**Kick-off: dry cleaning robot for two-module solar tables**

Our solar park customers lose yield to dust and have no water to spare. They need a waterless robot that brushes a whole table while travelling along the row, every night, unattended. Plan for 300 a year.

**Table (given)**
- Two modules deep, each 2,000 x 1,000 mm, with a 20 mm seam: 4,020 mm across. Neighbours in a row stand 2 mm apart.
- Frames are 35 mm deep, with a 12 mm lip standing 1.5 mm above the glass.
- Tilt is 10 to 40 degrees. Neighbouring frames may step by 5 mm. The lower edge may be twisted 3 degrees against the upper.
- Under the outer edges, 120 mm inward and 40 mm down are free.

**Targets**
- Clean all the glass, at 20 m of row a minute or more.
- Clean a 1,000 m row out and back each day with no outside power, given four hours of full sun.
- Carry weight on the frames, not the glass.
- Stop before a missing module. Stay put without power, and stay on the table in wind.
- Anything that bears on a frame edge takes 170 N in steady running, and 750 N when the robot jams askew.
- Mass 45 kg, for lifting off by hand, also in mid-row.
- At most 600 mm along the row, to fit the parking stand; 300 mm above the frames; 160 mm past either outer edge, to keep the walkway clear.
- 25.6 V nominal, like our other field equipment, and at most 380 W at rated load. Electrical enclosures to IP65.
- Years of sun, dust, dew and rain. Worn cleaning parts are changed on site.

**Cost**
Aim for 3,500 euros a robot in parts and assembly, and 60,000 euros of tooling in all.

Processes and suppliers are open.

## Design

## What the table asks for

Travel at 20 m/min over 4 m of glass means 80 m² a minute. I assume a brush drag of 15 N per metre, so 60 N in all, until a brush is tested. Rolling resistance at 5 % adds about 35 N from the wheels and edge guides of a 51 kg machine. Travel thus needs about 100 N. A 100 mm wheel climbing a 5 mm step briefly needs another 0.48 of its own load.

## Span the table or drive on it

| Choice | Taken | Rejected, and why |
|---|---|---|
| Coverage | Beam across both modules | A 600 mm crawler needs seven passes and rolls on the glass |
| Support | Wheels at both ends and at the seam | Ends only: the beam sags about 15 mm, and the brush reaches only 6.5 mm into the glass plane |
| Lower end | Rocking bogie | Rigid: a 3 degree twist lifts one of two wheels 220 mm apart by 11.5 mm |
| Travel drive | One motor at each end | One motor needs a 4 m shaft, and cannot straighten a skewed beam |
| Motor position | Inboard, over the glass | Outboard, a 195 mm motor breaks the 160 mm limit |

The sag is 5WL³/384EI, with 250 N spread over 4.05 m and about 214,000 mm⁴ for two rails.

The rails are thin extruded boxes, 1.3 mm in the wall and 4,100 mm long. Two charging panels lie flat on their lips. Battery and electronics hang in a tray between them. This keeps the top at 246 mm.

## Wheels on a 12 mm lip

Each tyre is 100 mm across and 80 mm wide. The wheel is a cup that reaches back over its bearing housing, so at the two ends the frame's lip lies directly under the inner bearing. One flanged housing with two 6002 bearings serves every wheel axle.

## Holding on to the edges

Two upright rollers run on the upper frame edge. At 40 degrees they carry 51 x 9.81 x sin 40° / 2 = 161 N each. The lower pair stands 10 mm clear, so the beam can skew by about 1.3 degrees before it wedges. The tyres above the seam start only 3 mm outside their frame, so 3 + 12 - 10 = 5 mm stays on the lip, 2 mm of it the tyre's rounded edge; with the rollers 35 mm clear, they could slip off it onto the glass.

In a wedge, 750 N acts on a lower roller. Its 12 mm axle sees 750 N x 27.5 mm = 20.6 N m at the bracket, or about 127 MPa beside the end thread, against 190 MPa proof. On a frame 5 mm lower, the lever is 32.5 mm and the stress 150 MPa. The leg's foot, 44 mm wide and 8 mm thick, sees 750 N x 31.5 mm = 23.6 N m, or about 50 MPa, and 69 MPa across its 12 mm hole.

The same force stands 193 mm beside the bogie's pivot and 67.5 mm below it. That bends the pin with 153 N m. At 25 mm diameter this is 101 MPa. The pin has no shoulder to notch it.

A hook at each end reaches under the frame with 10 mm to spare, more than a 5 mm step. Its toe unbolts from outside for lifting off in mid-row.

## Drives

| Axis | Needed | Given |
|---|---|---|
| Travel, each end | 50 N x 0.05 m = 2.5 N m | 80 W, 36.6:1: 8.1 N m, peak 16.2, at 82 rpm |
| Brush | 60 N x 0.058 m = 3.5 N m | 125 W, 10:1: 3.5 N m, peak 6.9, at 300 rpm, run at 250; no margin at the rating |

One 06B chain drives both wheels of an end. At peak it pulls 16.2 / 0.0259 = 625 N. Slotted idlers take up wear and are set from outside the case. Each travel motor has a spring brake, with a hand release for pushing a dead robot away.

## A brush that survives a bending beam

The 116 mm brush passes the lower wheels with 2 mm on each side. It is split at the middle support. The three driven tube ends hang on jaw couplings rated at 10 N m, and the last end on a self-aligning bearing, so the beam can bend without bending the tubes.

At 250 rpm the robot moves 103 mm per brush turn. With four bands of pile, one passes every 26 mm. The contact patch is 53 mm long, so each spot meets at least two. All three brush bearings can be set 6 mm lower as the pile wears. The pile sits on bolted half shells, which are changed with the tubes in place.

## What 300 a year pays for

The tooling limit decides this. Dies go to the wheel, at 2,400 a year, and to shapes that would be slow to cut. The large plates are lasered and finished on a mill, so a change of span or motor costs no new casting tool.

| Pieces | Material | Process and what it asks |
|---|---|---|
| Rails, plugs, cleats | 6063-T6 | Extruded, sawn, drilled; constant section |
| Carriage plates | 6061-T6, 8 mm | Laser, then bored and tapped; flat |
| End cap, ears, roller blocks | 6061-T6 | Milled |
| Housings, sleeve, spacers, hubs | 6061-T6 | Turned |
| Axles, pin | Stainless 303 | Turned, key seats milled |
| Covers, hoods, tray, brackets | 5052-H32 | Laser and bend |
| Hooks | Stainless 304 | Laser and bend |
| Wheel hubs | A380 | Die-cast; draft, even walls |
| Roller legs | A356 | Investment cast, back faced |
| Chain cases | ASA, for the sun | Moulded; 1 degree of draft |
| Tyres | EPDM | Cured onto the hubs |

Motors, chains, bearings, seals, panels, battery, sensors and brush shells are bought.

## Power, sensing and leads

The battery is lithium iron phosphate, 25.6 V and 15 Ah: 384 Wh. Out and back over 1,000 m takes 2,000 / 25.7 = 78 minutes. With the brush at 300 rpm, full drag and travel would need 153 W at the brush and wheels. Gearing at 87 % and motors at 75 % make that 234 W, or 304 Wh before the electronics. Two 55 W panels give 110 W x 4 h x 0.7 = 308 Wh. The electronics need more than the 4 Wh left, so the controller holds the brush at 250 rpm: (91 + 43) W / 0.87 / 0.75 = 205 W, or 267 Wh, with a band every 26 mm.

Range sensors watch the upper frame edge 55 mm ahead of the wheels. Stopping from full speed within 40 mm needs 2.3 m/s², or about 117 N. The ultrasonic sensors over the glass stand 47 mm outside the rails, to look 90 mm ahead of the bogie's wheels: 40 to stop, 420 x sin 1.3° = 10 for the skew that the rollers allow, and 40 for the sensors' delay and the spread of their sound. Under the rails they would look only 30 mm ahead, and the robot would stop 10 mm late at a missing lower module. The stop button opens the contactor, removes the gate drivers' supply and sets the brakes.

Leads to the upper end run between the rails, above the brush hoods, through grommets in the cross members.

## Closing a 4 m beam

1. Bond plugs into the rails and join the rails with cross members on a flat jig.
2. Fit the loaded tray, then the middle support and the upper hoods.
3. Plug the bare brush tubes onto the middle couplings.
4. Close both ends with carriages built on the bench, guided by dowels.
5. Bolt on brush shells and hook toes, lay the leads, then fit panels and covers.

In service the lower chain is oiled through a plug, with its case on.

## Check against the brief

| Target | Verdict |
|---|---|
| All glass cleaned | Met in width only while the upper rollers touch: pile from 8.5 to 1,993.5 mm and from 2,026.5 to 4,011.5 mm covers both panes; 10 mm further up, at the end of the rollers' play, it misses 6.5 mm of glass at the lower edge and 4.5 mm above the seam, so the pile must reach further down or the play shrink; at a row's ends the robot must run onto a stand to brush the last glass; result to be tested |
| 20 m/min | Geared for 25.7; grip in dew to be tested |
| 1,000 m row daily | To be tested: 267 Wh used at 250 rpm before the electronics, 308 charged and 384 stored |
| Weight on frames only | To be tested: the tyre must sink less than 1.5 mm, also where the rollers' play leaves only 5 mm of it on the lip |
| 3 degree twist | Bogie met: 3 + 1.3 + 0.7 = 5 of 6 degrees, with a 5 mm step under each end; the middle wheels do not rock, and half the twist lifts one by 240 x sin 1.5° = 6.3 mm: whether the rails give that much is to be worked out, or these wheels must rock too |
| 5 mm steps | To be tested |
| Stop at a gap | To be tested: upper module 40 of 55 mm; lower module 40 + 10 + 40 = 90 of 90 mm |
| Holding, wind | Brakes and hooks fitted; to be tested |
| 170 and 750 N at the edges | Roller axles and pivot pin met; brackets and plates to be tested |
| 45 kg | Missed: the parts add up to about 51 kg |
| 600, 300, 160 mm | Met: 544, 246, and 124 at the stop button |
| 25.6 V, 380 W | Voltage met; power to be tested: with the brush at 250 rpm (160 + 104) W at the motor shafts / 0.75 = 352 W, before the electronics; at 300 rpm 285 / 0.75 = 380 W would leave them nothing |
| IP65 | Specified for each electrical enclosure, the panels' junction boxes among them, not for the open beam; to be tested |
| Years outdoors | To be tested |
| Brush changed on site | Met at the brush: 16 half shells unbolt with the tubes in place; they come off downward, so the parking stand must leave room below |
| Cost | Not costed; served by shared axles and housings, lasered plates and few dies; parts, assembly and tools must be priced against 3,500 and 60,000 euros before release |

Besides the glass missed at the end of the rollers' play and the middle wheels that do not rock, four weak spots remain. A stop from full speed at a missing lower module uses up all 90 mm that the ultrasonic sensors look ahead; their delay and the spread of their sound are to be tested. Three support lines and on-board charging cost the extra 6 kg. The battery and both panels must come off before lifting, leaving 51 - 3.2 - 6 = 42 kg; fastenings within reach have to be worked out. Will the buyer count the 45 kg that way? Dew may cut the grip of the driven wheels, since the middle wheels carry weight without driving; the load left on the driven ones has to be worked out against the 100 N of travel. The beam wedges at 1.3 degrees, with one end only 90 mm behind; whether the drives and the tables' edges keep within that is to be tested.

## Still too heavy to lift off

The model that follows has no fastenings within reach yet for taking off its battery and panels. The lifting weight holds up its release.

design.py (build123d, millimetres) builds the pieces and their assembly, and ends with product, the parts list, where each made piece names the folder of its shop programs. Its other words: bodies: what moves as one, the first standing still; joins: how the copies of a body hold; joints: a tree, each at 0 in the pose drawn; lifts_off: kept on by its weight, or free to be pulled out; stops: copies that meet at the end of a range; couples: gears, screws, belts and cables; cables: drawn only; order: each copy with the way it comes from, and how far; show: about six seconds of the product at work; stands: false if it is held, hung or bolted down; mounted: what a wall, door or bench holds; yearly: how many are made in a year; spec: the ratings, loads, sizes and flows of such a product; drives: what moves each axis. Part 1 of 4:

FILE: design.py
"""Dry cleaning robot for a solar table two modules deep.

x runs along the row from the middle of the beam, y up the table from its lower edge, and heights count from the top of the module frames.
Plates and what they carry are drawn in the plate's own frame: x across, y the height, z from its wheel side out through the chain case.
"""
import math
from collections import defaultdict

from build123d import *


# The table
MODULE_PITCH, MODULE_LENGTH, MODULE_DEPTH, MODULE_GAP, SEAM = 1000, 2000, 35, 2, 20
FRAME_LIP, GLASS_DROP, LAMINATE_T, CELL_T, CELL_GAP, RIBBON = 12, 1.5, 4, 0.3, 4, 1.5
TABLE_LEFT, COLUMNS = -2708, 4
SPAN = 2 * MODULE_LENGTH + SEAM
MIDDLE = SPAN / 2
TRAVEL = (-2400, 1000)

# Holes and edges
CLEAR = {3: 3.4, 4: 4.5, 5: 5.5, 6: 6.6, 8: 9}
CLINCH_HOLE = 6.4  # for an M5 self-clinching nut
TAPPING_PILOT, TAPPING_CLEAR = 2.8, 4.2  # for 3.5 tapping screws
LEAD_IN = 0.5
EDGE_BREAK, THIN_EDGE_BREAK = 0.3, 0.2  # on the cut edges that a hand meets

# Axes
AXIS_Z = 50
WHEEL_D, WHEEL_WIDTH, TYRE_EDGE = 100, 80, 2
UPPER_BASE, MIDDLE_BASE, LOWER_BASE = 205, 120, 110  # half the wheelbases
PLATE_T, PLATE_OFF = 8, 18
UPPER_Y, LOWER_Y, MIDDLE_Y = SPAN + PLATE_OFF, -PLATE_OFF, MIDDLE + PLATE_T / 2
ROCK = 6  # degrees that the bogie rocks each way

# Rails
RAIL_START, RAIL_END = -80, SPAN
RAIL_IN, RAIL_OUT, RAIL_LOW, RAIL_TOP, RAIL_KNEE, RAIL_EDGE = 112, 153, 162, 212, 184, 138
RAIL_WALL, LIP_IN, LIP_T, LIP_X = 1.3, 88, 2.5, 99
LIP_LOW = RAIL_TOP - LIP_T
RAIL_GROOVE_X, RAIL_GROOVE_R = 133, 1
PORTS = [(132, 202), (142, 171)]
RAIL_PLUG, GLUE_GAP, PORT_THREAD = 40, 0.25, 21  # a solid plug is bonded and screwed into each end of each rail
SIDE_SCREWS, SIDE_SCREW_AT, SIDE_THREAD = [172, 198], 28, 12
DOWELS, DOWEL_D, DOWEL_GRIP, DOWEL_DEPTH, DOWEL_HOLE = [(127, 174), (138, 188)], 6, 0.01, 9, 6.1  # ISO 2338 m6
SHORT_DOWEL, LONG_DOWEL = 20, 35

# Lower end cap with its hanger, and the ears at the upper end
CAP_T, CAP_EDGE, CAP_TOP = 30, 1.5, 213
CAP_OUTLINE = [(25, 22, 24), (43, 132, 12), (122, 160, 20), (156, 160, 5), (156, 184, 10), (140, CAP_TOP, 6)]
RECESS, RECESS_Z, RECESS_DEPTH, RECESS_R = (94, 32), 189, 10, 6
BEVEL_LENGTH, BEVEL = 112, 5
SWITCH_WALL, SWITCH_ROOM = 4, (102, 34)
SWITCH_X, STOP_X, START_X = -27, 11, 35
STOP_HEAD, START_HEAD = (24, 14, 24), (10, 2, 5)  # diameter, underside and top; a palm reaches the stop's head, and fingers get behind it
ROCKER_BEZEL = (32, 25)
ROCKER_HOLE, ROCKER_R = (28.5, 22), 3
STOP_D, START_D, PANEL_PLAY = 16, 12, 0.25  # IEC 60947 panel holes
HANGER_POCKET, WING_POCKET, POCKET_DEPTH = [(27, 96, 8), (37, 164, 8)], [(58, 146, 7), (120, 168, 7), (120, 196, 7), (58, 196, 7)], 24
DRAIN_D, DRAIN_X, DRAIN_Z = 4, 9, 100
CAP_BORE, CAP_BORE_DEPTH = 11, 8
EAR_TOP = [(160, 200, 14), (143, 234, 16), (98, 234, 14)]
EAR_OUTLINE = [(160, 158, 4), *EAR_TOP, (87, 209, 6), (112, 158, 6)]

# Covers, cleats and the dark inset
COVER_T, COVER_TOP, COVER_FLAT, COVER_EDGE, COVER_SLOPE = 1.2, 246, 87, 128, 34
SHORT_COVER, LONG_COVER = (-82, 297), (303, 1090)
COVER_SCREW_X, COVER_SCREWS = 118, [-54, 275, 330, 700, 1070]
CLEAT_LENGTH, CLEAT_TOP, CLEAT_OUT, CLEAT_NIB = 20, 228, 124, 3
INSET_T, INSET_LOW, INSET_SCREW, INSET_THREAD = 3, 194, (68, 204), 10

# Charging panels
PANEL_LENGTH, PANEL_WIDTH, PANEL_HEIGHT, PANEL_RIM, PANEL_MARGIN = 1462, 252, 24, 9, 15
PANEL_STARTS = [1094, 2558]
PANEL_LAMINATE_T = 3  # 2 of toughened glass, with encapsulant, cells and back sheet
PANEL_HOLE = 6.6  # in the rails' lips, under flanged heads: the M5 lugs of a panel may stray 1.6 in their distance
PANEL_LUGS, PANEL_LUG_T, PANEL_BOX_Y, PANEL_BOX = [250, PANEL_LENGTH - 250], 11, 200, (50, 60, 16)

# Cross members, hoods and tray
SHEET_T = 1.5
HOOD_T, HOOD_TOP, HOOD_FLAT, HOOD_SKIRT = 0.8, 119, 30, 36
HOOD_SPAN, HOOD_END, HOOD_SCREW_X = 878, 10, 16
HOOD_TAB = HOOD_FLAT - 2  # the skirts end at the screws, so that a spanner swings on the middle height bolts
MEMBER_TOP_FLANGE, MEMBER_FOOT, MEMBER_SCREW, MEMBER_ROWS, MEMBER_KNEE = 30, 46, 17, (14, 36), 168
MEMBER_BOLT = (94, 184)
LANE_X, LANE_Z, MIDDLE_LANE_Z, LANE_HOLE, LANE_BORE = 54, 165, 146, 32, 26  # cable ways
HOOD_STARTS = [MIDDLE_Y - PLATE_T - MEMBER_ROWS[0] - HOOD_SPAN, MIDDLE_Y + MEMBER_ROWS[0], MIDDLE_Y + HOOD_SPAN + MEMBER_ROWS[1]]
MEMBERS = [(HOOD_STARTS[0] - MEMBER_ROWS[0], 1), (MIDDLE_Y - PLATE_T, -1), (MIDDLE_Y, 1), (MIDDLE_Y + HOOD_SPAN, 1), (HOOD_STARTS[2] + HOOD_SPAN + MEMBER_ROWS[0], -1)]
TRAY, TRAY_LOW, TRAY_HALF = (250, 1092), 120, 88
TRAY_FLOOR = TRAY_LOW + SHEET_T
TRAY_DRAIN, TRAY_DRAIN_XS, TRAY_DRAIN_Y = (34, 8), [-66, -22, 22, 66], 992  # uphill of the control box
TRAY_WINDOW, TRAY_WINDOW_R = (116, 250), 12  # the control box covers it
TRIM_LENGTH, TRIM_DEPTH = 164, 8  # on the tray's front edge
RAIN_STOP_T, RAIN_STOP_SQUEEZE = 12, 1  # closed-cell EPDM foam

# Two bridges between the rails carry the leads over the bogie and the brush; ties hold them there and along the tray's walls
BRIDGE_YS, BRIDGE_WIDTH, WALL_TIE_YS = [20, 170], 24, [300, 450, 560]
TIE_HOLE, TIE_BARB, TIE_FOOT, TIE_RISE, TIE_BORE, TIE_WIDTH = 6.5, (0.4, 4, 3.5), (12, 2), 7.5, 9, 5  # the barb's catch, length and slit

# Battery, control box and charge controller
BATTERY, BATTERY_START, BATTERY_GROOVE = (80, 310, 80), 270, 4
PAD, PAD_GAP = (60, 20, 3), 2  # each strap squeezes a foam pad by a third
STRAP_YS, STRAP_WIDTH, STRAP_SCREW_X = [330, 520], 24, 54
BOX, BOX_Y, BOX_WALL, BOX_POST, BOX_POST_D, LID_HEIGHT = (160, 300, 58), 820, 3, (71, 141), 14, 14
ENTRY, ENTRY_FRAME, ENTRY_SCREW, ENTRY_THREAD = (122, 44), (146, 56, 12), (68, 9), 10  # every plug passes the opening in each end of the box
POWER_Z, SIGNAL_Z, POWER_XS, SIGNAL_XS = 137, 166, [-LANE_X, 0, LANE_X], [k * LANE_X / 2 for k in range(-2, 3)]  # leads in the entry frames
ENTRY_SEAT, ENTRY_WAIST, ENTRY_COLLAR, ENTRY_SQUEEZE = 14, 13, 3, 0.1  # each grommet's bore is a tenth under its lead
ENTRY_GROMMETS = {"Power grommet": 9, "Charge grommet": 7, "Signal grommet": 4, "Thin grommet": 3}  # the thinnest lead that each takes
BOARD, BOARD_R, BOARD_T, BOARD_Z, BOARD_HOLE = (144, 200), 3, 1.6, 130, 3.2
BOARD_SCREWS = [(-27, -94), (27, -94), (-27, 94), (27, 94), (-66, 0), (66, 0)]
PLUG_PITCH, PLUG_ROW, PLUG_Y, SIGNAL_Y, MODEM_Y = 4.2, 5.5, 87, 34, -26  # Mini-Fit Jr.
MOTOR_PLUGS, POWER_PLUGS = [(-LANE_X, -1), (LANE_X, 1), (-LANE_X, 1)], {"Power plug": (0, -1), "Switch plug": (LANE_X, -1), "Charge plug": (0, 1)}  # x, and the end of the board
XT60, XT30, POWER_Y = (7.2, 2.7, 15.6, 8.4), (5, 1.9, 10.2, 5.2), 84  # pitch and hole of the pins, width and height
POWER_SIZES = dict(zip(POWER_PLUGS, (XT60, XT60, XT30)))
SIGNAL_PLUGS = [(x, -1) for x in (-LANE_X, LANE_X)] + [(x, 1) for x in SIGNAL_XS]
# Each button has a plug of its own series, so that neither fits a sensor's socket or the other's
BUTTON_PLUGS = {"Stop plug": (SIGNAL_XS[1], -1), "Start plug": (SIGNAL_XS[3], -1)}
MINI_FIT, MICRO_FIT, XH = (9.6, 9.6, 19), (7.2, 7.4, 17.5), (7.4, 5.8, 9.8)  # upright headers of four, two and two poles, with their plugs in
MOTOR_POLES, POLE_D, PEG_D, PEG_Y = 7, 1.8, 3, PLUG_Y + 7.3  # poles in a row, and the holes for the headers' pins and pegs
FUSE_PEG, FUSE_PEG_D = (15.4, -74.25), 2.4
PLUG_REACH, PLUG_HEIGHT, MODEM = 25, 10.8, (24, 33, 8)
CHARGER, CHARGER_Y, CHARGER_SCREW_X = (60, 60, 28), 1045, 38

# Bearing housings and axles
BEARING, SEAL = (15, 32, 9), (20, 32, 7)  # ISO 15 6002 and DIN 3760
FLANGE_D, FLANGE_T, SPIGOT_D, BARREL_D, BARREL_END, SHOULDER_D = 64, 5, 38, 40, -37, 28
FLANGE_CIRCLE, FLANGE_SCREWS = 52, 3
COLLAR_D, COLLAR = 20, (-39, -29)
SPIGOT_PLAY, SEAT_PLAY, SPACER_PLAY, END_GAP = 0.04, 0.04, 0.1, 0.5
SEAT_GRIP, SHAFT_GRIP = 0.01, 0.005  # sealed bearings sit in M7 bores and on k5 seats
HUB_LENGTH, SPROCKET_Z, SPROCKET_LENGTH = 28, 16, 22
HUB_END = COLLAR[0] - HUB_LENGTH
KEY, KEY_SEAT, KEY_GRIP, KEYWAY, KEYWAY_WIDTH = (5, 18), 3, 0.02, 2.3, 5.05  # DIN 6885 A 5 x 5 x 18, shafts N9, hubs D10
END_SCREW, END_THREAD, END_WASHER = 5, 16, (5.5, 22, 4)  # DIN 332 M5 shaft ends; the keys carry the torque
BRUSH_DROP, SLIDE_PLAY, HEIGHT_BOLT_X = 6, 0.1, 27  # the brush's three bearings are set lower in slots as its pile wears
SLOT_SEAL, SLOT_SEAL_LAND, SLOT_GROOVE = (44, 1.5), 1, (2, 1.15)  # the upper brush housing slides on an O-ring round its slot
BEARING_GAP = PLATE_T - 2 * BEARING[2] - COLLAR[1]

# Wheel hub
WHEEL_GAP, RIM_D, RIM_WALL, WEB, BOSS_D, LUG_R = 3, 85, 3.8, (22, 25), 23, 5.5
DEEP_DRAFT, SHALLOW_DRAFT = (0.7, 1.3), (1.1, 2.2)  # outside and inside, on each side of the web
RIBS, RIB_T, RIB_HEIGHT = 6, 3, 15
GATE_PAD = (8, 4.5)  # a flat on the rim, under the tyre, where the gate is trimmed off
RIM = (COLLAR[0] + WHEEL_GAP, COLLAR[0] + WHEEL_GAP + WHEEL_WIDTH)
PARTING = sum(WEB) / 2

# Chain drives: ISO 606 06B
PITCH, ROLLER_D, LINK_HEIGHT, CHAIN_INSIDE, CHAIN_PLATES, TOOTH_WIDTH = 9.525, 6.35, 8.2, 5.72, 2.4, 5.3
SMALL_TEETH, LARGE_TEETH = 13, 17
SMALL_R, LARGE_R = (PITCH / 2 / math.sin(math.pi / teeth) for teeth in (SMALL_TEETH, LARGE_TEETH))
NEAR_CHAIN, FAR_CHAIN = SPROCKET_Z + TOOTH_WIDTH / 2, SPROCKET_Z + SPROCKET_LENGTH - TOOTH_WIDTH / 2
UPPER_MOTOR, BRUSH_MOTOR = (-119, 98), (119, 98)
LOWER_MOTOR, UPPER_IDLER, FIXED_IDLER, LOWER_IDLER = (0, 140), (-72, 101), (-164, 95), (-44, 103)  # the chains wrap the motors' sprockets by 120 degrees
BRUSH_IDLER, BRUSH_IDLER_SET = (35, 103), 1  # just above the middle of its slot: it rises as the chain wears, and falls as the brush is set lower
IDLER_SLOT, IDLER_SET = 24, 6.5  # a new travel chain holds its idler near the top of the slot, with 14 left to take up wear
IDLER_RACE, IDLER_FLANGE, IDLER_SEAL, IDLER_SEAL_GAP = (8, 12, 7), (46, 3.5), (40, 1.5), 1.2  # the flange and its O-ring close the slot
IDLER_POST, IDLER_NECK = 18, 3
OIL_PLUG, OIL_PLUG_AT = (20, 24, 5), (70, 112)  # thread, flats and head; it faces the lower chain's top run
GEARHEAD, GEARHEAD_R, GEARHEAD_LENGTH, MOTOR_D, MOTOR_LENGTH = 60, 12, 75, 57, 195
MOTOR_PILOT, MOTOR_CIRCLE, MOTOR_SHAFT, MOTOR_NECK, MOTOR_LEAD = 40, 52, 14, 17, 15  # 60 mm planetary flange
MOTOR_RPM, TRAVEL_GEARING, BRUSH_GEARING, TRAVEL_WATTS, BRUSH_WATTS, EFFICIENCY = 3000, 28, 10, 80, 125, 0.87
RELEASE_KNOB, RELEASE_AT = (20, 8), -12  # frees a travel motor's brake by hand
COWL, COWL_SKIRT, COWL_RETURN, COWL_SCREWS = (6, 200), 36, 12, [20, 60]

# Chain cases and plates
CASE_FRONT, CASE_LOW, CASE_EDGE = 57, 14, 4
CASE_WALL, CASE_DRAFT, GASKET_WIDTH, GASKET_T, GASKET_GAP = 3, 1, 5, 3, 2  # the gaskets are closed-cell NBR foam, which bears the chains' oil
CASE_RIM = PLATE_T + GASKET_GAP
POST_D, WELL_D = 12, 8
POST_FLOOR, ROOT_R, SEALING_WASHER, SLEEVE_HOLE = 3, 1, (4.1, 7, 1), 42
POST_HOLE = 4.8  # ISO 273 coarse for M4, since a moulding's length scatters with its shrinkage
UPPER_CASE = [(246, CASE_LOW, 14), (246, 100, 22), (130, 140, 30)]
BOGIE_CASE = [(155, CASE_LOW, 20), (155, 75, 12), (135, 118, 12), (50, 176, 16)]
UPPER_POSTS = [(0, 124), (-207, 96), (207, 96), (-95, 43), (95, 43)]
BOGIE_POSTS = [(-57, 45), (57, 45), (-40, 158), (40, 158)]
GRIP, GRIP_AT, GRIP_DEPTH = (60, 22), (96, 85), 14
SHOULDER_RIB, SHOULDER_RIB_PITCH = (12, 1.4, 36), 16  # width, height and length of the two ribs on each shoulder of the bogie case
HORN_R, HORN_Z = 8, 178  # the horns meet the rails at the ends of the bogie's range
HORN_X = (RAIL_IN - HORN_R - (HORN_Z - AXIS_Z) * math.sin(math.radians(ROCK))) / math.cos(math.radians(ROCK)) + HORN_R
BOGIE_PLATE = [(215, CASE_LOW, 6), (215, 24, 10), (205, 68, 6), (158, 68, 4), (135, 118, 12), (HORN_X, 143, 6), (HORN_X, HORN_Z + HORN_R, HORN_R), (78, HORN_Z + HORN_R, 6), (64, 176, 8)]
RANGE_LUG = [(248, -3, 4), (248, -31, 11), (272, -31, 11), (272, -6, 12), (246, 28, 20)]  # carries a range sensor outboard of the guide roller
UPPER_PLATE = [(72, CASE_LOW, 6), (80, -9, 8), (110, -9, 8), (120, -3, 6), *RANGE_LUG, UPPER_CASE[1], (160, 130, 4), *EAR_TOP, (84, 205, 8)]
UPPER_POCKET, UPPER_POCKET_DEPTH = [(100, 136, 10), (100, 160, 10), (78, 197, 10)], 5.5  # between the rails, under the charging panel
MIDDLE_PLATE = [(158, CASE_LOW, 30), (158, 82, 24), (112, 112, 12), (130, 150, 6), (130, RAIL_LOW, 3), (110, RAIL_LOW, 2), (110, 200, 6)]
MIDDLE_WINDOW, MIDDLE_WINDOW_Z = (156, 92), 142

# Pivot
# The pin has no shoulder to notch it: the 153 N m of a wedged lower roller stress it with 101 MPa, against a proof stress of 190.
PIN_D, PIN_PLAY, PIN_GRIP, PIVOT_END_PLAY = 25, 0.06, 0.04, 0.2
THRUST_WASHER = (PIN_D, 35, 2)  # DIN 988 S
BUSH, BUSH_FLANGE, SLEEVE_D = (PIN_D, 28, 16), (35, 1.5), 36  # ISO 3547 flanged bush
CAP_BACK = LOWER_Y - RAIL_START
SLEEVE_END = CAP_BACK - THRUST_WASHER[2] - BUSH_FLANGE[1] - PIVOT_END_PLAY
JOURNAL_END = -FLANGE_T - BUSH_FLANGE[1] - PIVOT_END_PLAY
SLEEVE_FLANGE_T, COLLAR_ROOM, PIVOT_COLLAR_T, STUB_FLANGE_T = 14, 38, 6, 4
PIVOT_CAP_D, PIVOT_CAP_T = 48, 8
PIVOT_CAP_SINK = 2.24 * 8  # ISO 10642 M8

# Guide rollers, legs and hooks
GUIDE_D, GUIDE_HEIGHT, SHIELD_D, SHIELD_HEIGHT = 78, 48, 60, 6
GUIDE_TREAD = (1.5, GUIDE_HEIGHT - 1.5)
GUIDE_BEARING, GUIDE_HUB_D, GUIDE_BORE, GUIDE_RECESS, GUIDE_HEAD = (12, 28, 8), 42, 24, 6, (17, 4)  # ISO 15 6001
GUIDE_SEAT = 8  # thickness of leg and block at the axle
LOWER_GUIDE, UPPER_GUIDE = (193, -10 - GUIDE_D / 2, 10), (UPPER_BASE, SPAN + GUIDE_D / 2, -3)  # axis, and underside of its bracket
LEG_WIDTH, LEG_TOP_WIDTH, LEG_HEIGHT, LEG_WALL, LEG_GROOVE = 44, 24, 58, 10.5, (6, 10)  # the axle's end washer just passes the wall
LEG_BACK = LOWER_Y - PLATE_T - LOWER_GUIDE[1]
LEG_SCREWS, LEG_THREAD = [18, 36], 14  # right through the wall, above the axle's end screw
BLOCK, BLOCK_SLOT, BLOCK_SCREW_X, BLOCK_THREAD = (72, 26, 14), 30, 28, 14
BLOCK_AXIS = UPPER_GUIDE[1] - UPPER_Y - PLATE_T
HOOK_T, HOOK_R, HOOK_WIDTH, HOOK_NECK, HOOK_HEAD, HOOK_TOP, HOOK_LOW, HOOK_SCREW = 4, 4, 60, 96, 56, 34, -34, (45, 25)
HOOK_JOG, HOOK_JOG_Z, HOOK_TOE, HOOK_GAP = 24, 10, 86, 10  # both toes stay clear of the frames and under them, wherever the guide rollers let the robot run
HOOK_NOTCH, HOOK_RELIEF = [(24, 20, 0), (32, 30, 4), (32, 40, 0)], 7  # room for the brush's flange at its lowest, cut right through the bend
DOCK_EYE, DOCK_EYE_Z = 12, -12  # takes the locking bolt of the parking stand
TOE_TOP, TOE_SCREW, TOE_SET, TOE_NOTCH = -9, (19, -24), 5, (14, -24)  # the toe is set so far up or down, and unbolts from outside
TOE_HEEL, TOE_WING, TOE_SLOPE = 14, 15, 25  # its wings ride under a step between the frames
FLOOR = SHIELD_HEIGHT + GUIDE_HEIGHT - UPPER_GUIDE[2]  # height of the module frames over the lowest point

# Brush
BRUSH_D, TUBE_D, TUBE_WALL, TUBE_PLAY, HUB_LEAD_IN = 116, 50, 1, 0.25, 3
TUBE_GAPS = (12, 26)  # to the middle plate and to a carriage
TUBE_LENGTH = UPPER_Y - MIDDLE_Y - sum(TUBE_GAPS)
# Each driven tube end hangs on a jaw coupling, and the last end on a self-aligning bearing, so that the beam bends without bending the brush.
SPIDER, SPIDER_TOOTH, SPIDER_NUB, JAWS = (18, 40, 12), 8, (3, 1.5), 3  # size 19 spider: 10 N m, 20 at a peak, 1 degree out of line
JAW_GAP, JAW_HEIGHT, JAW_BORE, JAW_ROOT = 16, 14, 23, HUB_LENGTH + 7  # the hub's end screw lies under the spider
INSERT_LENGTH, END_BEARING, END_HUB_BORE = 20, (15, 35, 14), 30  # ISO 15 2202
INSERT_BACK = JAW_ROOT + JAW_GAP + INSERT_LENGTH  # from the shaft's collar
TUBE_SCREW_AT = INSERT_BACK - INSERT_LENGTH / 2
SEGMENTS, SEGMENT_GAP, SHELL_D, SHELL_PLAY, SHELL_SEAT = 4, 1, 58, 0.1, 28.5  # pairs of half shells on each tube
SHELL_RELIEF = (55.2, 66, 96)  # room for the tube's screws inside each end of a shell
BANDS, BAND_ANGLE, BAND_TWIST = 4, 50, 180
SEGMENT_PITCH = TUBE_LENGTH / SEGMENTS

# Sensors
EDGE_X, EDGE_YS, EDGE_D, EDGE_LENGTH = 200, [428, 3642], 18, 42  # 90 ahead of the bogie's wheels
EDGE_SHELF, EDGE_HEAD, BRACKET_WIDTH, BRACKET_STEP, BRACKET_SCREWS = 139, (22, 16), 28, 24, [37, 53]
BRACKET_X, BRACKET_T = 132, 3
BRACKET_REACH = (EDGE_X - BRACKET_X) / 2  # from the bracket's middle to its sensor and to its screws; its holes are doubled, so that it fits both sides
EDGE_LEAD_Z = EDGE_SHELF + BRACKET_T + EDGE_HEAD[1] / 2
RANGE_AT, RANGE_D, RANGE_ENDS = (260, -19), 12, (0, 34)  # 55 ahead of the upper wheel and guide roller
RANGE_HOLE_AT, RANGE_LEAD, MOUNT_BASE, MOUNT_RISE, RANGE_LEAD_D = (95, 5), 48, (16, 10, 1.5), 5, 3.5  # its lead runs back under the chain case
COUNTER_ENDS, COUNTER_D, COUNTER_BRACKET_X, COUNTER_SCREW, COUNTER_GLAND_X = (142, 176), 8, 160, (144, 10), 122
GROMMET_HOLE, RANGE_HOLE, GROMMET_BORE = 16, 12, 4.5  # the sensors' M12 and M8 plugs pass the holes, and the grommets are slit
CLIP_AT, CLIP_LOOP, CLIP_BORE, CLIP_WALL = 118, (6.8, 2), 8, 1.2  # on the inner skirt of each cowl

UP = (Align.CENTER, Align.CENTER, Align.MIN)
DOWN = (Align.CENTER, Align.CENTER, Align.MAX)
SIDES = (1, -1)


def outline(corners):
    """A closed outline through corners (x, y, radius)."""
    area = sum(a[0] * b[1] - a[1] * b[0] for a, b in zip(corners, corners[1:] + corners[:1]))
    with BuildSketch() as sketch:
        Polygon(*[corner[:2] for corner in (corners if area > 0 else corners[::-1])], align=None)
        for x, y, radius in corners:
            if radius:
                fillet(sketch.vertices().sort_by_distance((x, y, 0))[0], radius)
    return sketch.sketch


def whole(half):
    """The corners of a right half, followed by their mirror images."""
    return half + [(-x, *rest) for x, *rest in reversed(half)]


def pair(x, *rest):
    return [(side * x, *rest) for side in SIDES]


def inset(sketch, amount):
    with BuildSketch() as smaller:
        add(sketch)
        offset(amount=-amount)
    return smaller.sketch


def bent(line, thickness, radius):
    """The section of a bent sheet: one face follows the line, and the metal lies to its left."""
    ways = [(Vector(*b) - Vector(*a)).normalized() for a, b in zip(line, line[1:])]
    near, far = [], []
    for point, before, after in zip(line, ways[:1] + ways, ways + ways[-1:]):
        turn, mean = before.cross(after).Z, (before + after) / (1 + before.dot(after))
        near.append((*point, radius + thickness * (turn > 0) if abs(turn) > 1e-6 else 0))
        far.append((point[0] - mean.Y * thickness, point[1] + mean.X * thickness, radius + thickness * (turn < 0) if abs(turn) > 1e-6 else 0))
    return outline(near + far[::-1])


def brushed(sheet, thickness, size=EDGE_BREAK, where=lambda face: True):
    """A sheet too large for the tumbler, with its cut edges broken on both faces."""
    with BuildPart() as dressed:
        add(sheet)
        across = [edge for edge in dressed.edges() if abs(edge.length - thickness) < 1e-3]
        cuts = [face for face in dressed.faces().filter_by(where) if len(face.edges()) >= 4 and any(edge in across for edge in face.edges())]
        chamfer([edge for face in cuts for edge in face.edges() if edge not in across], size)
    return dressed.part


def stepped(steps, bore=()):
    """Half the section of a turned piece, from steps (diameter, from, to) outside and inside."""
    outer = [(d / 2, z) for d, *ends in steps for z in ends]
    inner = [(d / 2, z) for d, *ends in bore for z in ends] or [(0, outer[0][1]), (0, outer[-1][1])]
    return Plane.XZ * outline([(r, z, 0) for r, z in outer + inner[::-1]])


def rims(part, *wanted):
    """The round edges with these (diameter, height)."""
    circles = part.edges().filter_by(GeomType.CIRCLE)
    return [e for e in circles if any(abs(2 * e.radius - d) < 1e-3 and (e.arc_center - Vector(0, 0, z)).length < 1e-3 for d, z in wanted)]


def on_circle(centre, diameter, count, start):
    angles = [math.radians(start + 360 * k / count) for k in range(count)]
    return [(centre[0] + diameter / 2 * math.cos(a), centre[1] + diameter / 2 * math.sin(a)) for a in angles]


def flange_screws(x, y=AXIS_Z):
    return on_circle((x, y), FLANGE_CIRCLE, FLANGE_SCREWS, 90)


def motor_screws(centre):
    return on_circle(centre, MOTOR_CIRCLE, 4, 45)


def level(height):
    """The plane y = height, with x and z as its axes."""
    return Plane.XZ.offset(-height)


def cover_height(x, under=False):
    """Height of the cover's flank at x, outside or underneath."""
    slope = math.radians(COVER_SLOPE)
    return COVER_TOP - (x - COVER_FLAT) * math.tan(slope) - under * COVER_T / math.cos(slope)


def on_flank(side, z):
    """The place of a cover screw, square to the flank."""
    slope = math.radians(COVER_SLOPE)
    return Location(Plane((side * COVER_SCREW_X, cover_height(COVER_SCREW_X), z), x_dir=(0, 0, 1), z_dir=(side * math.sin(slope), math.cos(slope), 0)))


# The beam

RAIL_LENGTH = RAIL_END - RAIL_START
LIP_HOLES = {CLEAR[5]: sorted(COVER_SCREWS + BRIDGE_YS + [y + way * MEMBER_SCREW for y, way in MEMBERS]), PANEL_HOLE: [start + lug for start in PANEL_STARTS for lug in PANEL_LUGS]}
BRACKET_HOLES = [y + screw for y in EDGE_YS for screw in BRACKET_SCREWS]


RAIL_BOX = [(RAIL_IN, RAIL_LOW, 2.5), (RAIL_OUT, RAIL_LOW, 2.5), (RAIL_OUT, RAIL_KNEE, 4), (RAIL_EDGE, RAIL_TOP, 4)]
SIDE_HOLES = [(height, z) for height in SIDE_SCREWS for z in (SIDE_SCREW_AT, RAIL_LENGTH - SIDE_SCREW_AT)]


def rail_hollow(play=0):
    """The rail's inside, less a play all round but at its inner wall."""
    with BuildSketch() as hollow:
        add(inset(outline([(x - play * (x == RAIL_IN), z, radius) for x, z, radius in RAIL_BOX + [(RAIL_IN, RAIL_TOP, 2.5)]]), RAIL_WALL + play))
        with Locations((RAIL_GROOVE_X, RAIL_TOP)):
            Circle(RAIL_GROOVE_R + RAIL_WALL + play, mode=Mode.SUBTRACT)
    return hollow.sketch


def rail_section():
    with BuildSketch() as section:
        add(outline(RAIL_BOX + [(LIP_IN, RAIL_TOP, 0.6), (LIP_IN, LIP_LOW, 0.6), (RAIL_IN, LIP_LOW, 0.6)]))
        add(rail_hollow(), mode=Mode.SUBTRACT)
        with Locations((RAIL_GROOVE_X, RAIL_TOP)):
            Circle(RAIL_GROOVE_R, mode=Mode.SUBTRACT)
    return section.sketch


def make_left_rail():
    with BuildPart() as rail:
        extrude(rail_section(), amount=RAIL_LENGTH)
        with Locations(Plane.YZ.offset(RAIL_IN)), Locations(*SIDE_HOLES):
            Cylinder(CLEAR[5] / 2, RAIL_WALL, align=UP, mode=Mode.SUBTRACT)
        for d, stations in LIP_HOLES.items():
            with Locations(level(RAIL_TOP)), Locations(*[(LIP_X, y - RAIL_START) for y in stations]):
                Cylinder(d / 2, LIP_T, align=UP, mode=Mode.SUBTRACT)
        with Locations(level(RAIL_LOW)), Locations(*[(BRACKET_X, y - RAIL_START) for y in BRACKET_HOLES]):
            Cylinder(TAPPING_PILOT / 2, RAIL_WALL, align=DOWN, mode=Mode.SUBTRACT)
    return rail.part


def make_right_rail():
    with BuildPart() as rail:
        add(make_left_rail())
        mirror(about=Plane.YZ, mode=Mode.REPLACE)
    return rail.part


def make_rail_plug():
    with BuildPart() as plug:
        extrude(rail_hollow(GLUE_GAP), amount=RAIL_PLUG, dir=(0, 0, 1))
        with Locations(*PORTS):
            Cylinder(6 / 2, PORT_THREAD, align=UP, mode=Mode.SUBTRACT)
        with Locations(*DOWELS):
            Cylinder((DOWEL_D - DOWEL_GRIP) / 2, DOWEL_DEPTH + 1, align=UP, mode=Mode.SUBTRACT)
            with Locations((0, 0, DOWEL_DEPTH + 1)):
                Cone(DOWEL_D / 2 - 0.1, 0, (DOWEL_D / 2 - 0.1) / math.tan(math.radians(59)), align=UP, mode=Mode.SUBTRACT)
        with Locations(Plane.YZ.offset(RAIL_IN + RAIL_WALL)), Locations(*[(height, SIDE_SCREW_AT) for height in SIDE_SCREWS]):
            Cylinder(5 / 2, SIDE_THREAD, align=UP, mode=Mode.SUBTRACT)
    return plug.part


def make_mirrored_rail_plug():
    with BuildPart() as plug:
        add(make_rail_plug())
        mirror(about=Plane.YZ, mode=Mode.REPLACE)
    return plug.part


CAP_SCREWS, CAP_DOWELS = ([spot for port in ports for spot in pair(*port)] for ports in (PORTS, DOWELS))
CAP_DOWEL_DEPTH = SHORT_DOWEL - DOWEL_DEPTH + 1
BUTTON_HOLES = [(STOP_X, STOP_D + PANEL_PLAY), (START_X, START_D + PANEL_PLAY)]


def cap_pockets():
    with BuildSketch() as pockets:
        add(outline(whole(HANGER_POCKET)))
        add(outline(WING_POCKET))
        mirror(about=Plane.YZ)
    return pockets.sketch


def make_lower_end_cap():
    with BuildPart() as cap:
        extrude(outline(whole(CAP_OUTLINE)), amount=CAP_T)
        chamfer(cap.edges().group_by(Axis.Z)[-1], CAP_EDGE)
        with BuildSketch(Plane.XY.offset(CAP_T)), Locations((0, RECESS_Z)):
            RectangleRounded(*RECESS, RECESS_R)
        extrude(amount=-RECESS_DEPTH, mode=Mode.SUBTRACT)
        with BuildSketch(Plane.XY.offset(CAP_T)), Locations((0, CAP_TOP + 1)):
            SlotCenterToCenter(BEVEL_LENGTH, 2 * (BEVEL + 1))
        extrude(amount=-BEVEL - 0.5, taper=45, mode=Mode.SUBTRACT)
        with BuildSketch(), Locations((0, RECESS_Z)):
            RectangleRounded(*SWITCH_ROOM, RECESS_R)
        extrude(amount=CAP_T - RECESS_DEPTH - SWITCH_WALL, mode=Mode.SUBTRACT)
        extrude(cap_pockets(), amount=POCKET_DEPTH, dir=(0, 0, 1), mode=Mode.SUBTRACT)
        chamfer(cap.edges().group_by(Axis.Z)[0], EDGE_BREAK)
        with BuildSketch(), Locations((SWITCH_X, RECESS_Z)):
            RectangleRounded(*ROCKER_HOLE, ROCKER_R)
        extrude(amount=CAP_T, mode=Mode.SUBTRACT)
        for x, d in BUTTON_HOLES:
            with Locations((x, RECESS_Z)):
                Hole(d / 2)
        with Locations(*pair(DRAIN_X, DRAIN_Z)):
            Hole(DRAIN_D / 2)
        with Locations(Plane.XY.offset(CAP_T)), Locations(*CAP_SCREWS):
            CounterBoreHole(CLEAR[6] / 2, CAP_BORE / 2, CAP_BORE_DEPTH)
        chamfer(cap.faces().filter_by(Plane.XY).sort_by(Axis.Z)[-1].inner_wires().edges(), EDGE_BREAK)
        with Locations((0, AXIS_Z, CAP_T)):
            CounterSinkHole(PIN_D / 2, PIN_D / 2 + LEAD_IN, counter_sink_angle=90)
        with Locations(*pair(*INSET_SCREW)):
            Cylinder(4 / 2, INSET_THREAD, align=UP, mode=Mode.SUBTRACT)
        with Locations(*CAP_DOWELS):
            Cylinder(DOWEL_HOLE / 2, CAP_DOWEL_DEPTH, align=UP, mode=Mode.SUBTRACT)
    return cap.part


def make_rail_ear():
    with BuildPart() as ear:
        extrude(outline(EAR_OUTLINE), amount=UPPER_Y - RAIL_END)
        with Locations(*PORTS):
            Hole(CLEAR[6] / 2)
        with Locations(*DOWELS):
            Hole(DOWEL_HOLE / 2)
    return ear.part


MEMBER_LINE = [(MEMBER_TOP_FLANGE, LIP_LOW), (0, LIP_LOW), (0, HOOD_TOP), (MEMBER_FOOT, HOOD_TOP)]


def make_cross_member():
    half, foot = RAIL_IN - 1, HOOD_FLAT - 1
    with BuildPart() as member:
        extrude(bent(MEMBER_LINE, SHEET_T, SHEET_T), amount=half, both=True)
        web = [(foot, HOOD_TOP, 0), (foot, HOOD_TOP + 10, 4), (half, MEMBER_KNEE, 6), (half, LIP_LOW, 0)]
        extrude(Plane.ZY * outline(whole(web)), amount=MEMBER_FOOT, both=True, mode=Mode.INTERSECT)
        with BuildSketch(Plane.ZY):
            with Locations(*pair(LANE_X, LANE_Z), (0, MIDDLE_LANE_Z)):
                Circle(LANE_HOLE / 2)
            with Locations(*pair(*MEMBER_BOLT)):
                Circle(CLEAR[6] / 2)
        extrude(amount=SHEET_T, both=True, mode=Mode.SUBTRACT)
        with Locations(level(LIP_LOW)), Locations(*[(MEMBER_SCREW, side * LIP_X) for side in SIDES]):
            Hole(CLINCH_HOLE / 2, SHEET_T * 2)
        with Locations(level(HOOD_TOP)), Locations(*[(row, side * HOOD_SCREW_X) for row in MEMBER_ROWS for side in SIDES]):
            Hole(TAPPING_PILOT / 2, SHEET_T * 2)
    return member.part


HOOD_LINE = whole([(HOOD_FLAT + HOOD_SKIRT, HOOD_TOP - HOOD_SKIRT), (HOOD_FLAT, HOOD_TOP)])
HOOD_SCREWS = [spot for z in (0, HOOD_SPAN) for spot in pair(HOOD_SCREW_X, z)]


def bent_hood():
    with BuildPart() as hood:
        extrude(Pos(Z=-HOOD_END) * bent(HOOD_LINE, HOOD_T, SHEET_T), amount=HOOD_SPAN + 2 * HOOD_END)
        with Locations(*[(side * (HOOD_TAB + HOOD_SKIRT), HOOD_TOP, z) for side in SIDES for z in (-HOOD_END, HOOD_SPAN + HOOD_END)]):
            Box(2 * HOOD_SKIRT, HOOD_TOP, 2 * HOOD_END, mode=Mode.SUBTRACT)
        with Locations(level(HOOD_TOP)), Locations(*HOOD_SCREWS):
            Hole(TAPPING_CLEAR / 2)
    return hood.part


def make_brush_hood():
    return brushed(bent_hood(), HOOD_T, THIN_EDGE_BREAK)


TRAY_LINE = whole([(RAIL_IN - 2, LIP_LOW - SHEET_T), (TRAY_HALF, LIP_LOW - SHEET_T), (TRAY_HALF, TRAY_LOW)])[::-1]
TRAY_NUTS = [spot for y in STRAP_YS for spot in pair(STRAP_SCREW_X, y)] + pair(CHARGER_SCREW_X, CHARGER_Y)
BOX_POSTS = [spot for end in SIDES for spot in pair(BOX_POST[0], end * BOX_POST[1])]


def bent_tray():
    with BuildPart() as tray:
        extrude(Pos(Z=TRAY[0]) * bent(TRAY_LINE, SHEET_T, SHEET_T), amount=TRAY[1] - TRAY[0])
        with Locations(level(LIP_LOW)), Locations(*[spot for y in COVER_SCREWS[1:] for spot in pair(LIP_X, y)]):
            Hole(CLEAR[5] / 2)
        with Locations(level(TRAY_LOW)):
            with Locations(*TRAY_NUTS):
                Hole(CLINCH_HOLE / 2)
            with Locations(*[(x, BOX_Y + y) for x, y in BOX_POSTS]):
                Hole(CLEAR[5] / 2)
        with BuildSketch(level(TRAY_FLOOR)):
            with Locations(*[(x, TRAY_DRAIN_Y) for x in TRAY_DRAIN_XS]):
                SlotOverall(*TRAY_DRAIN)
            with Locations((0, BOX_Y)):
                RectangleRounded(*TRAY_WINDOW, TRAY_WINDOW_R)
        extrude(amount=SHEET_T, mode=Mode.SUBTRACT)
        with Locations(Plane.YZ):
            with Locations((EDGE_LEAD_Z, EDGE_YS[0])):
                Hole(GROMMET_HOLE / 2)
            with Locations(*[(POWER_Z, y) for y in WALL_TIE_YS]):
                Hole(TIE_HOLE / 2)
    return tray.part


def make_tray():
    return brushed(bent_tray(), SHEET_T)


def make_lead_bridge():
    with BuildPart() as bridge:
        with BuildSketch():
            RectangleRounded(2 * TRAY_LINE[-1][0], BRIDGE_WIDTH, 4)
            with Locations(*pair(LIP_X, 0)):
                Circle(CLINCH_HOLE / 2, mode=Mode.SUBTRACT)
            with Locations((0, 0), (SWITCH_X, 0)):
                Circle(TIE_HOLE / 2, mode=Mode.SUBTRACT)
        extrude(amount=SHEET_T)
    return bridge.part


STRAP_LINE = whole([(STRAP_SCREW_X + 9, 0), (BATTERY[0] / 2 + 0.5, 0), (BATTERY[0] / 2 + 0.5, BATTERY[2] - BATTERY_GROOVE + PAD_GAP)])[::-1]


def make_battery_strap():
    with BuildPart() as strap:
        extrude(bent(STRAP_LINE, SHEET_T, SHEET_T), amount=STRAP_WIDTH / 2, both=True)
        with Locations(level(0)), Locations(*pair(STRAP_SCREW_X, 0)):
            Hole(CLEAR[5] / 2)
    return strap.part


COVER_LINE = whole([(COVER_EDGE, cover_height(COVER_EDGE)), (COVER_FLAT, COVER_TOP)])


def bent_cover(start, end):
    with BuildPart() as sheet:
        extrude(Pos(Z=start) * bent(COVER_LINE, COVER_T, SHEET_T), amount=end - start)
        with Locations(*[on_flank(side, y) for y in COVER_SCREWS if start < y < end for side in SIDES]):
            Hole(CLEAR[4] / 2, 2 * COVER_T)
    return sheet.part


def make_short_cover():
    return brushed(bent_cover(*SHORT_COVER), COVER_T)


def make_long_cover():
    return brushed(bent_cover(*LONG_COVER), COVER_T)


def make_rain_stop():
    """Shuts the long cover's upper end, so that the panels' rain runs off over the rails."""
    half = [(PANEL_WIDTH / 2, RAIL_TOP, 0), *[(x, cover_height(x, True) + RAIN_STOP_SQUEEZE, 1.5) for x in (PANEL_WIDTH / 2, COVER_FLAT)]]
    with BuildPart() as stop:
        extrude(outline(whole(half)), amount=RAIN_STOP_T)
    return stop.part


def cleat_section():
    crest = COVER_FLAT + (cover_height(COVER_FLAT, True) - CLEAT_TOP) / math.tan(math.radians(COVER_SLOPE))
    nib, back = LIP_IN - 0.3, LIP_IN - 0.3 - CLEAT_NIB
    return outline([(back, LIP_LOW, 0.5), (nib, LIP_LOW, 0.5), (nib, RAIL_TOP, 0.4), (CLEAT_OUT, RAIL_TOP, 0.5), (CLEAT_OUT, cover_height(CLEAT_OUT, True), 0.5), (crest, CLEAT_TOP, 1), (back, CLEAT_TOP, 3)])


def make_cover_cleat():
    with BuildPart() as cleat:
        extrude(cleat_section(), amount=CLEAT_LENGTH / 2, both=True)
        with Locations(level(CLEAT_TOP)), Locations((LIP_X, 0)):
            Hole(5 / 2)
        with Locations(on_flank(1, 0)):
            Hole(4 / 2)
    return cleat.part


def make_end_inset():
    edge, leg = COVER_EDGE - 3, LIP_IN - 4
    half = [(SWITCH_ROOM[0] / 2 + 2, CAP_TOP - 6, 3), (SWITCH_ROOM[0] / 2 + 2, INSET_LOW, 3), (leg, INSET_LOW, 3), (leg, RAIL_TOP + 0.3, 1), (edge, RAIL_TOP + 0.3, 1), (edge, cover_height(edge, True) - 0.4, 1), (COVER_FLAT - 0.5, COVER_TOP - COVER_T - 0.4, 2)]
    with BuildPart() as plate:
        extrude(outline(whole(half)), amount=INSET_T)
        with Locations(*pair(*INSET_SCREW)):
            Hole(CLEAR[4] / 2)
    return plate.part


BRACKET_LINE = [(-BRACKET_WIDTH / 2 - 2, EDGE_SHELF), (BRACKET_STEP, EDGE_SHELF), (BRACKET_STEP, RAIL_LOW - BRACKET_T), (BRACKET_SCREWS[1] + 7, RAIL_LOW - BRACKET_T)]


def make_sensor_bracket():
    with BuildPart() as bracket:
        extrude(bent(BRACKET_LINE, BRACKET_T, BRACKET_T), amount=BRACKET_REACH + BRACKET_WIDTH / 2, both=True)
        with Locations(level(EDGE_SHELF)):
            with Locations(*[(0, side * BRACKET_REACH) for side in SIDES]):
                Hole(EDGE_D / 2 + 0.15)
            with Locations(*[(screw, side * BRACKET_REACH) for screw in BRACKET_SCREWS for side in SIDES]):
                Hole(TAPPING_CLEAR / 2)
    return bracket.part


# Carriage plates and chain cases

BLOCK_SCREWS = [(side * UPPER_GUIDE[0] + x, UPPER_GUIDE[2] + BLOCK[2] / 2) for side in SIDES for x in (BLOCK_SCREW_X, -BLOCK_SCREW_X)]
WING_SCREWS = [spot for z in LEG_SCREWS for spot in pair(LOWER_GUIDE[0], LOWER_GUIDE[2] + z)]
COUNTER_SCREWS = [(COUNTER_SCREW[0], AXIS_Z + side * COUNTER_SCREW[1]) for side in SIDES]
RANGE_HOLES, COUNTER_GLAND = pair(*RANGE_HOLE_AT), (COUNTER_GLAND_X, AXIS_Z)
HEIGHT_BOLTS, HEIGHT_SLOTS = pair(HEIGHT_BOLT_X, AXIS_Z), pair(HEIGHT_BOLT_X, BRUSH_DROP)

# Holes of each plate: bores and drilled holes by diameter, tapped holes by (size, pitch), and the slot of the brush's housing with the groove round it by width
BRUSH_SLOT = SPIGOT_D + SLIDE_PLAY
BRUSH_SLOTS, SLOT_ISLAND = {BRUSH_SLOT: [(0, AXIS_Z)]}, BRUSH_SLOT + 2 * SLOT_SEAL_LAND
UPPER_HOLES = {
    "bores": {SPIGOT_D: pair(UPPER_BASE, AXIS_Z), MOTOR_PILOT: [UPPER_MOTOR, BRUSH_MOTOR]},
    "tapped": {(4, 0.7): UPPER_POSTS + COUNTER_SCREWS, (5, 0.8): flange_screws(UPPER_BASE) + flange_screws(-UPPER_BASE) + HEIGHT_BOLTS, (6, 1): pair(*HOOK_SCREW), (12, 1): pair(*RANGE_AT), (16, 1.5): [COUNTER_GLAND]},
    "drilled": {CLEAR[5]: motor_screws(UPPER_MOTOR) + motor_screws(BRUSH_MOTOR) + BLOCK_SCREWS, CLEAR[6]: CAP_SCREWS, CLEAR[8]: [FIXED_IDLER], DOWEL_HOLE: CAP_DOWELS, RANGE_HOLE: RANGE_HOLES},
    "slots": BRUSH_SLOTS,
    "groove": [SLOT_ISLAND, SLOT_ISLAND + 2 * SLOT_GROOVE[0]],
    "pocket": (whole(UPPER_POCKET), UPPER_POCKET_DEPTH)}
MIDDLE_HOLES = {
    "bores": {SPIGOT_D: pair(MIDDLE_BASE, AXIS_Z)},
    "tapped": {(5, 0.8): flange_screws(MIDDLE_BASE) + flange_screws(-MIDDLE_BASE) + HEIGHT_BOLTS},
    "drilled": {CLEAR[6]: pair(*MEMBER_BOLT)},
    "slots": BRUSH_SLOTS}
BOGIE_HOLES = {
    "bores": {SPIGOT_D: [(0, AXIS_Z), *pair(LOWER_BASE, AXIS_Z)], MOTOR_PILOT: [LOWER_MOTOR]},
    "tapped": {(4, 0.7): BOGIE_POSTS, (5, 0.8): flange_screws(LOWER_BASE) + flange_screws(-LOWER_BASE), (6, 1): pair(*HOOK_SCREW), (OIL_PLUG[0], 1.5): [OIL_PLUG_AT]},
    "drilled": {CLEAR[5]: motor_screws(LOWER_MOTOR) + flange_screws(0), CLEAR[6]: WING_SCREWS},
    "slots": {}}


def drop_slot(x, y, width):
    """A slot that reaches down from x, y as far as the brush can be lowered."""
    with BuildSketch() as slot, Locations((x, y - BRUSH_DROP / 2)):
        SlotCenterToCenter(BRUSH_DROP, width, rotation=90)
    return slot.sketch


def upper_blank():
    with BuildSketch() as blank:
        add(outline(whole(UPPER_PLATE)))
        with Locations((UPPER_IDLER[0], UPPER_IDLER[1] - IDLER_SET), (BRUSH_IDLER[0], BRUSH_IDLER[1] - BRUSH_IDLER_SET)):
            SlotOverall(IDLER_SLOT, CLEAR[8], rotation=90, mode=Mode.SUBTRACT)
    return blank.sketch


def middle_blank():
    with BuildSketch() as blank:
        add(outline(whole(MIDDLE_PLATE)))
        with Locations((0, MIDDLE_WINDOW_Z)):
            RectangleRounded(*MIDDLE_WINDOW, 20, mode=Mode.SUBTRACT)
        with Locations(*pair(MIDDLE_BASE / 2, AXIS_Z + 4)):
            SlotOverall(AXIS_Z + 4, 40, rotation=90, mode=Mode.SUBTRACT)
    return blank.sketch


def bogie_blank():
    with BuildSketch() as blank:
        add(outline(whole(BOGIE_PLATE)))
        with Locations((LOWER_IDLER[0], LOWER_IDLER[1] - IDLER_SET)):
            SlotOverall(IDLER_SLOT, CLEAR[8], rotation=90, mode=Mode.SUBTRACT)
    return blank.sketch


def carriage_plate(blank, holes):
    with BuildPart() as plate:
        extrude(blank, amount=PLATE_T)
        chamfer(plate.edges().filter_by(Plane.XY), EDGE_BREAK)
        for d, spots in holes["bores"].items():
            with Locations(*[Pos(spot) * Rot(180, 0, 0) for spot in spots]):
                CounterSinkHole(d / 2, d / 2 + LEAD_IN, counter_sink_angle=90)
        for (size, _), spots in holes["tapped"].items():
            with Locations(*spots):
                Hole(size / 2)
        for d, spots in holes["drilled"].items():
            with Locations(*spots):
                Hole(d / 2)
        for width, spots in holes["slots"].items():
            for spot in spots:
                extrude(drop_slot(*spot, width), amount=PLATE_T, mode=Mode.SUBTRACT)
        if "groove" in holes:
            island, rim = (drop_slot(0, AXIS_Z, width) for width in holes["groove"])
            extrude(rim - island, amount=SLOT_GROOVE[1], dir=(0, 0, 1), mode=Mode.SUBTRACT)
        if "pocket" in holes:
            corners, depth = holes["pocket"]
            extrude(outline(corners), amount=depth, dir=(0, 0, 1), mode=Mode.SUBTRACT)
    return plate.part

def make_upper_plate():
    return carriage_plate(upper_blank(), UPPER_HOLES)


def make_middle_plate():
    return carriage_plate(middle_blank(), MIDDLE_HOLES)


def make_bogie_plate():
    return carriage_plate(bogie_blank(), BOGIE_HOLES)


def drawn(sketch, start, end):
    """A sketch drawn from one height to another, narrowing by the cases' draft."""
    with BuildPart() as body:
        extrude(Pos(Z=start) * sketch, amount=end - start, dir=(0, 0, 1), taper=CASE_DRAFT)
    return body.part


def spread(length):
    return length * math.tan(math.radians(CASE_DRAFT))


def chain_case(half, posts, grips=()):
    """A hood whose posts stand on the plate, so that its rim squeezes the foam gasket by a third."""
    shape, post, well = outline(whole(half)), CASE_FRONT - CASE_WALL - PLATE_T, CASE_FRONT - PLATE_T - POST_FLOOR
    room = drawn(inset(shape, CASE_WALL), CASE_RIM, CASE_FRONT - CASE_WALL)
    with BuildPart() as case:
        add(drawn(shape, CASE_RIM, CASE_FRONT))
        fillet(case.edges().group_by(Axis.Z)[-1], CASE_EDGE)
        add(room.fillet(CASE_EDGE - CASE_WALL, room.edges().group_by(Axis.Z)[-1]), mode=Mode.SUBTRACT)
        with Locations(Plane.XY.offset(PLATE_T)), Locations(*posts):
            Cone(POST_D / 2, POST_D / 2 + spread(post), post, align=UP)
            Cylinder(POST_HOLE / 2, POST_FLOOR, align=UP, mode=Mode.SUBTRACT)
            with Locations((0, 0, POST_FLOOR)):
                Cone(WELL_D / 2, WELL_D / 2 + spread(well), well, align=UP, mode=Mode.SUBTRACT)
        for grip in grips:
            for grow, mode in ((CASE_WALL, Mode.ADD), (0, Mode.SUBTRACT)):
                floor = CASE_FRONT - grow - GRIP_DEPTH
                with BuildSketch(Plane.XY.offset(CASE_FRONT - grow)), Locations(grip):
                    RectangleRounded(GRIP[0] + 2 * grow, GRIP[1] + 2 * grow, 3 + grow)
                extrude(amount=-GRIP_DEPTH, taper=2 * CASE_DRAFT, mode=mode)
                fillet(case.faces(Select.LAST).filter_by_position(Axis.Z, floor - 0.01, floor + 0.01).edges(), ROOT_R + grow / 2)
        front = case.faces().filter_by_position(Axis.Z, CASE_FRONT - CASE_WALL - 0.01, CASE_FRONT - CASE_WALL + 0.01).sort_by(SortBy.AREA)[-1]
        fillet(front.inner_wires().edges(), ROOT_R)
    return case.part


def make_upper_case():
    return chain_case(UPPER_CASE, UPPER_POSTS)


def make_bogie_case():
    low, high = (Vector(*corner[:2]) for corner in BOGIE_CASE[1:3])
    with BuildSketch() as ribs:
        with Locations(Pos((low + high) / 2) * Rot(Z=math.degrees(math.atan2((high - low).Y, (high - low).X)))), GridLocations(SHOULDER_RIB_PITCH, 0, 2, 1):
            RectangleRounded(SHOULDER_RIB[0], 2 * SHOULDER_RIB[1], 1)
        mirror(about=Plane.YZ)
    with BuildPart() as case:
        add(chain_case(BOGIE_CASE, BOGIE_POSTS, pair(*GRIP_AT)))
        add(drawn(ribs.sketch, CASE_RIM, CASE_RIM + SHOULDER_RIB[2]))
        with Locations((0, AXIS_Z)):
            Hole(SLEEVE_HOLE / 2)
    return case.part


def case_gasket(half):
    with BuildPart() as gasket:
        extrude(outline(whole(half)), amount=GASKET_T)
        extrude(inset(outline(whole(half)), GASKET_WIDTH), amount=GASKET_T, mode=Mode.SUBTRACT)
    return gasket.part


def make_upper_gasket():
    return case_gasket(UPPER_CASE)


def make_bogie_gasket():
    return case_gasket(BOGIE_CASE)


COWL_LINE = whole([(GEARHEAD / 2 + 0.4 + COVER_T, -COWL_SKIRT), (GEARHEAD / 2 + 0.4 + COVER_T, GEARHEAD / 2 + COVER_T)])
COWL_R, CLIP_X = GEARHEAD_R, COWL_LINE[0][0] - COVER_T / 2


COWL_END = -COWL[1] - SHEET_T - COVER_T
RETURN_LINE = [(COWL_LINE[0][0] - COWL_RETURN, COWL_END), (COWL_LINE[0][0], COWL_END), (COWL_LINE[0][0], -COWL[1] + 1)]


def bent_cowl():
    with BuildPart() as cowl:
        extrude(level(-COWL_SKIRT) * bent(RETURN_LINE, COVER_T, SHEET_T), amount=COWL_SKIRT + GEARHEAD / 2 - COWL_R, dir=(0, 1, 0))
        mirror(about=Plane.YZ)
        extrude(Pos(Z=-COWL[1]) * bent(COWL_LINE, COVER_T, COWL_R), amount=COWL[1] - COWL[0])
        with Locations(level(GEARHEAD / 2)), Locations(*[(0, -z) for z in COWL_SCREWS]):
            Hole(CLEAR[4] / 2)
    return cowl.part


def make_motor_cowl():
    def arch(face):
        """The end of the roof, between the two returns."""
        return abs(face.center().Z + COWL[1]) < 1e-3

    with BuildPart() as cowl:
        add(brushed(bent_cowl(), COVER_T, where=lambda face: not arch(face)))
        add(brushed(bent_cowl(), COVER_T, where=arch), mode=Mode.INTERSECT)
    return cowl.part


HOOK_SOLE, TOE_BACK = -MODULE_DEPTH - HOOK_GAP - HOOK_T, -HOOK_JOG - HOOK_T
HOOK_LINE = [(0, HOOK_TOP), (0, HOOK_JOG_Z), (-HOOK_JOG, HOOK_JOG_Z), (-HOOK_JOG, HOOK_LOW)]
TOE_LINE = [(TOE_BACK, TOE_TOP), (TOE_BACK, HOOK_SOLE), (HOOK_TOE - HOOK_JOG, HOOK_SOLE)]
WING_ROOT = HOOK_WIDTH / 2 + HOOK_T
WING_LINE = whole([(WING_ROOT + TOE_WING * math.cos(math.radians(TOE_SLOPE)), HOOK_SOLE - TOE_WING * math.sin(math.radians(TOE_SLOPE))), (WING_ROOT, HOOK_SOLE)])[::-1]


def make_hook():
    web, neck, head = HOOK_WIDTH / 2, HOOK_NECK / 2, HOOK_JOG_Z + HOOK_R + 2
    face = [(web, HOOK_LOW, 4), (web, web - neck, 4), (neck, 0, 4), (neck, head, 2), (HOOK_HEAD, head + 2, 4), (HOOK_HEAD, HOOK_TOP, 4)]
    with BuildPart() as hook:
        extrude(bent(HOOK_LINE, HOOK_T, HOOK_R), amount=HOOK_HEAD, both=True)
        extrude(Plane.ZY * outline(whole(face)), amount=HOOK_TOE, both=True, mode=Mode.INTERSECT)
        extrude(Plane.ZY * outline(whole(HOOK_NOTCH)), amount=HOOK_TOE, both=True, mode=Mode.SUBTRACT)
        with BuildSketch(level(HOOK_TOP)):
            RectangleRounded(2 * HOOK_RELIEF, 2 * HOOK_NOTCH[0][0], 2)
        extrude(amount=HOOK_TOP, dir=(0, -1, 0), mode=Mode.SUBTRACT)
        with Locations(Plane.ZY):
            with Locations(*pair(*HOOK_SCREW)):
                Hole(CLEAR[6] / 2)
            with Locations(*pair(*TOE_SCREW)):
                Hole(6 / 2)
            with Locations((0, DOCK_EYE_Z)):
                Hole(DOCK_EYE / 2)
    return hook.part


def make_hook_toe():
    with BuildPart() as toe:
        extrude(bent(TOE_LINE, HOOK_T, HOOK_R), amount=HOOK_WIDTH / 2, both=True)
        extrude(Plane.ZY.offset(-TOE_LINE[-1][0]) * bent(WING_LINE, HOOK_T, HOOK_R), amount=HOOK_TOE - TOE_HEEL, dir=(-1, 0, 0))
        with BuildSketch(Plane.ZY.offset(-TOE_BACK)):
            with Locations(*pair(*TOE_SCREW)):
                SlotCenterToCenter(2 * TOE_SET, CLEAR[6], rotation=90)
            with Locations((0, TOE_TOP)):
                SlotOverall(2 * (TOE_TOP - TOE_NOTCH[1]), TOE_NOTCH[0], rotation=90)
        extrude(amount=-HOOK_T, mode=Mode.SUBTRACT)
    return toe.part


COUNTER_LINE = [(COUNTER_SCREW[0] - 8, PLATE_T), (COUNTER_BRACKET_X, PLATE_T), (COUNTER_BRACKET_X, NEAR_CHAIN + 9)]


def make_counter_bracket():
    with BuildPart() as bracket:
        extrude(bent(COUNTER_LINE, SHEET_T, SHEET_T), amount=COUNTER_SCREW[1] + 7, both=True)
        with Locations(level(PLATE_T)), Locations(*[(COUNTER_SCREW[0], side * COUNTER_SCREW[1]) for side in SIDES]):
            Hole(CLEAR[4] / 2)
        with Locations(Plane.YZ.offset(COUNTER_BRACKET_X)), Locations((NEAR_CHAIN, 0)):
            Hole(COUNTER_D / 2 + 0.1)
    return bracket.part
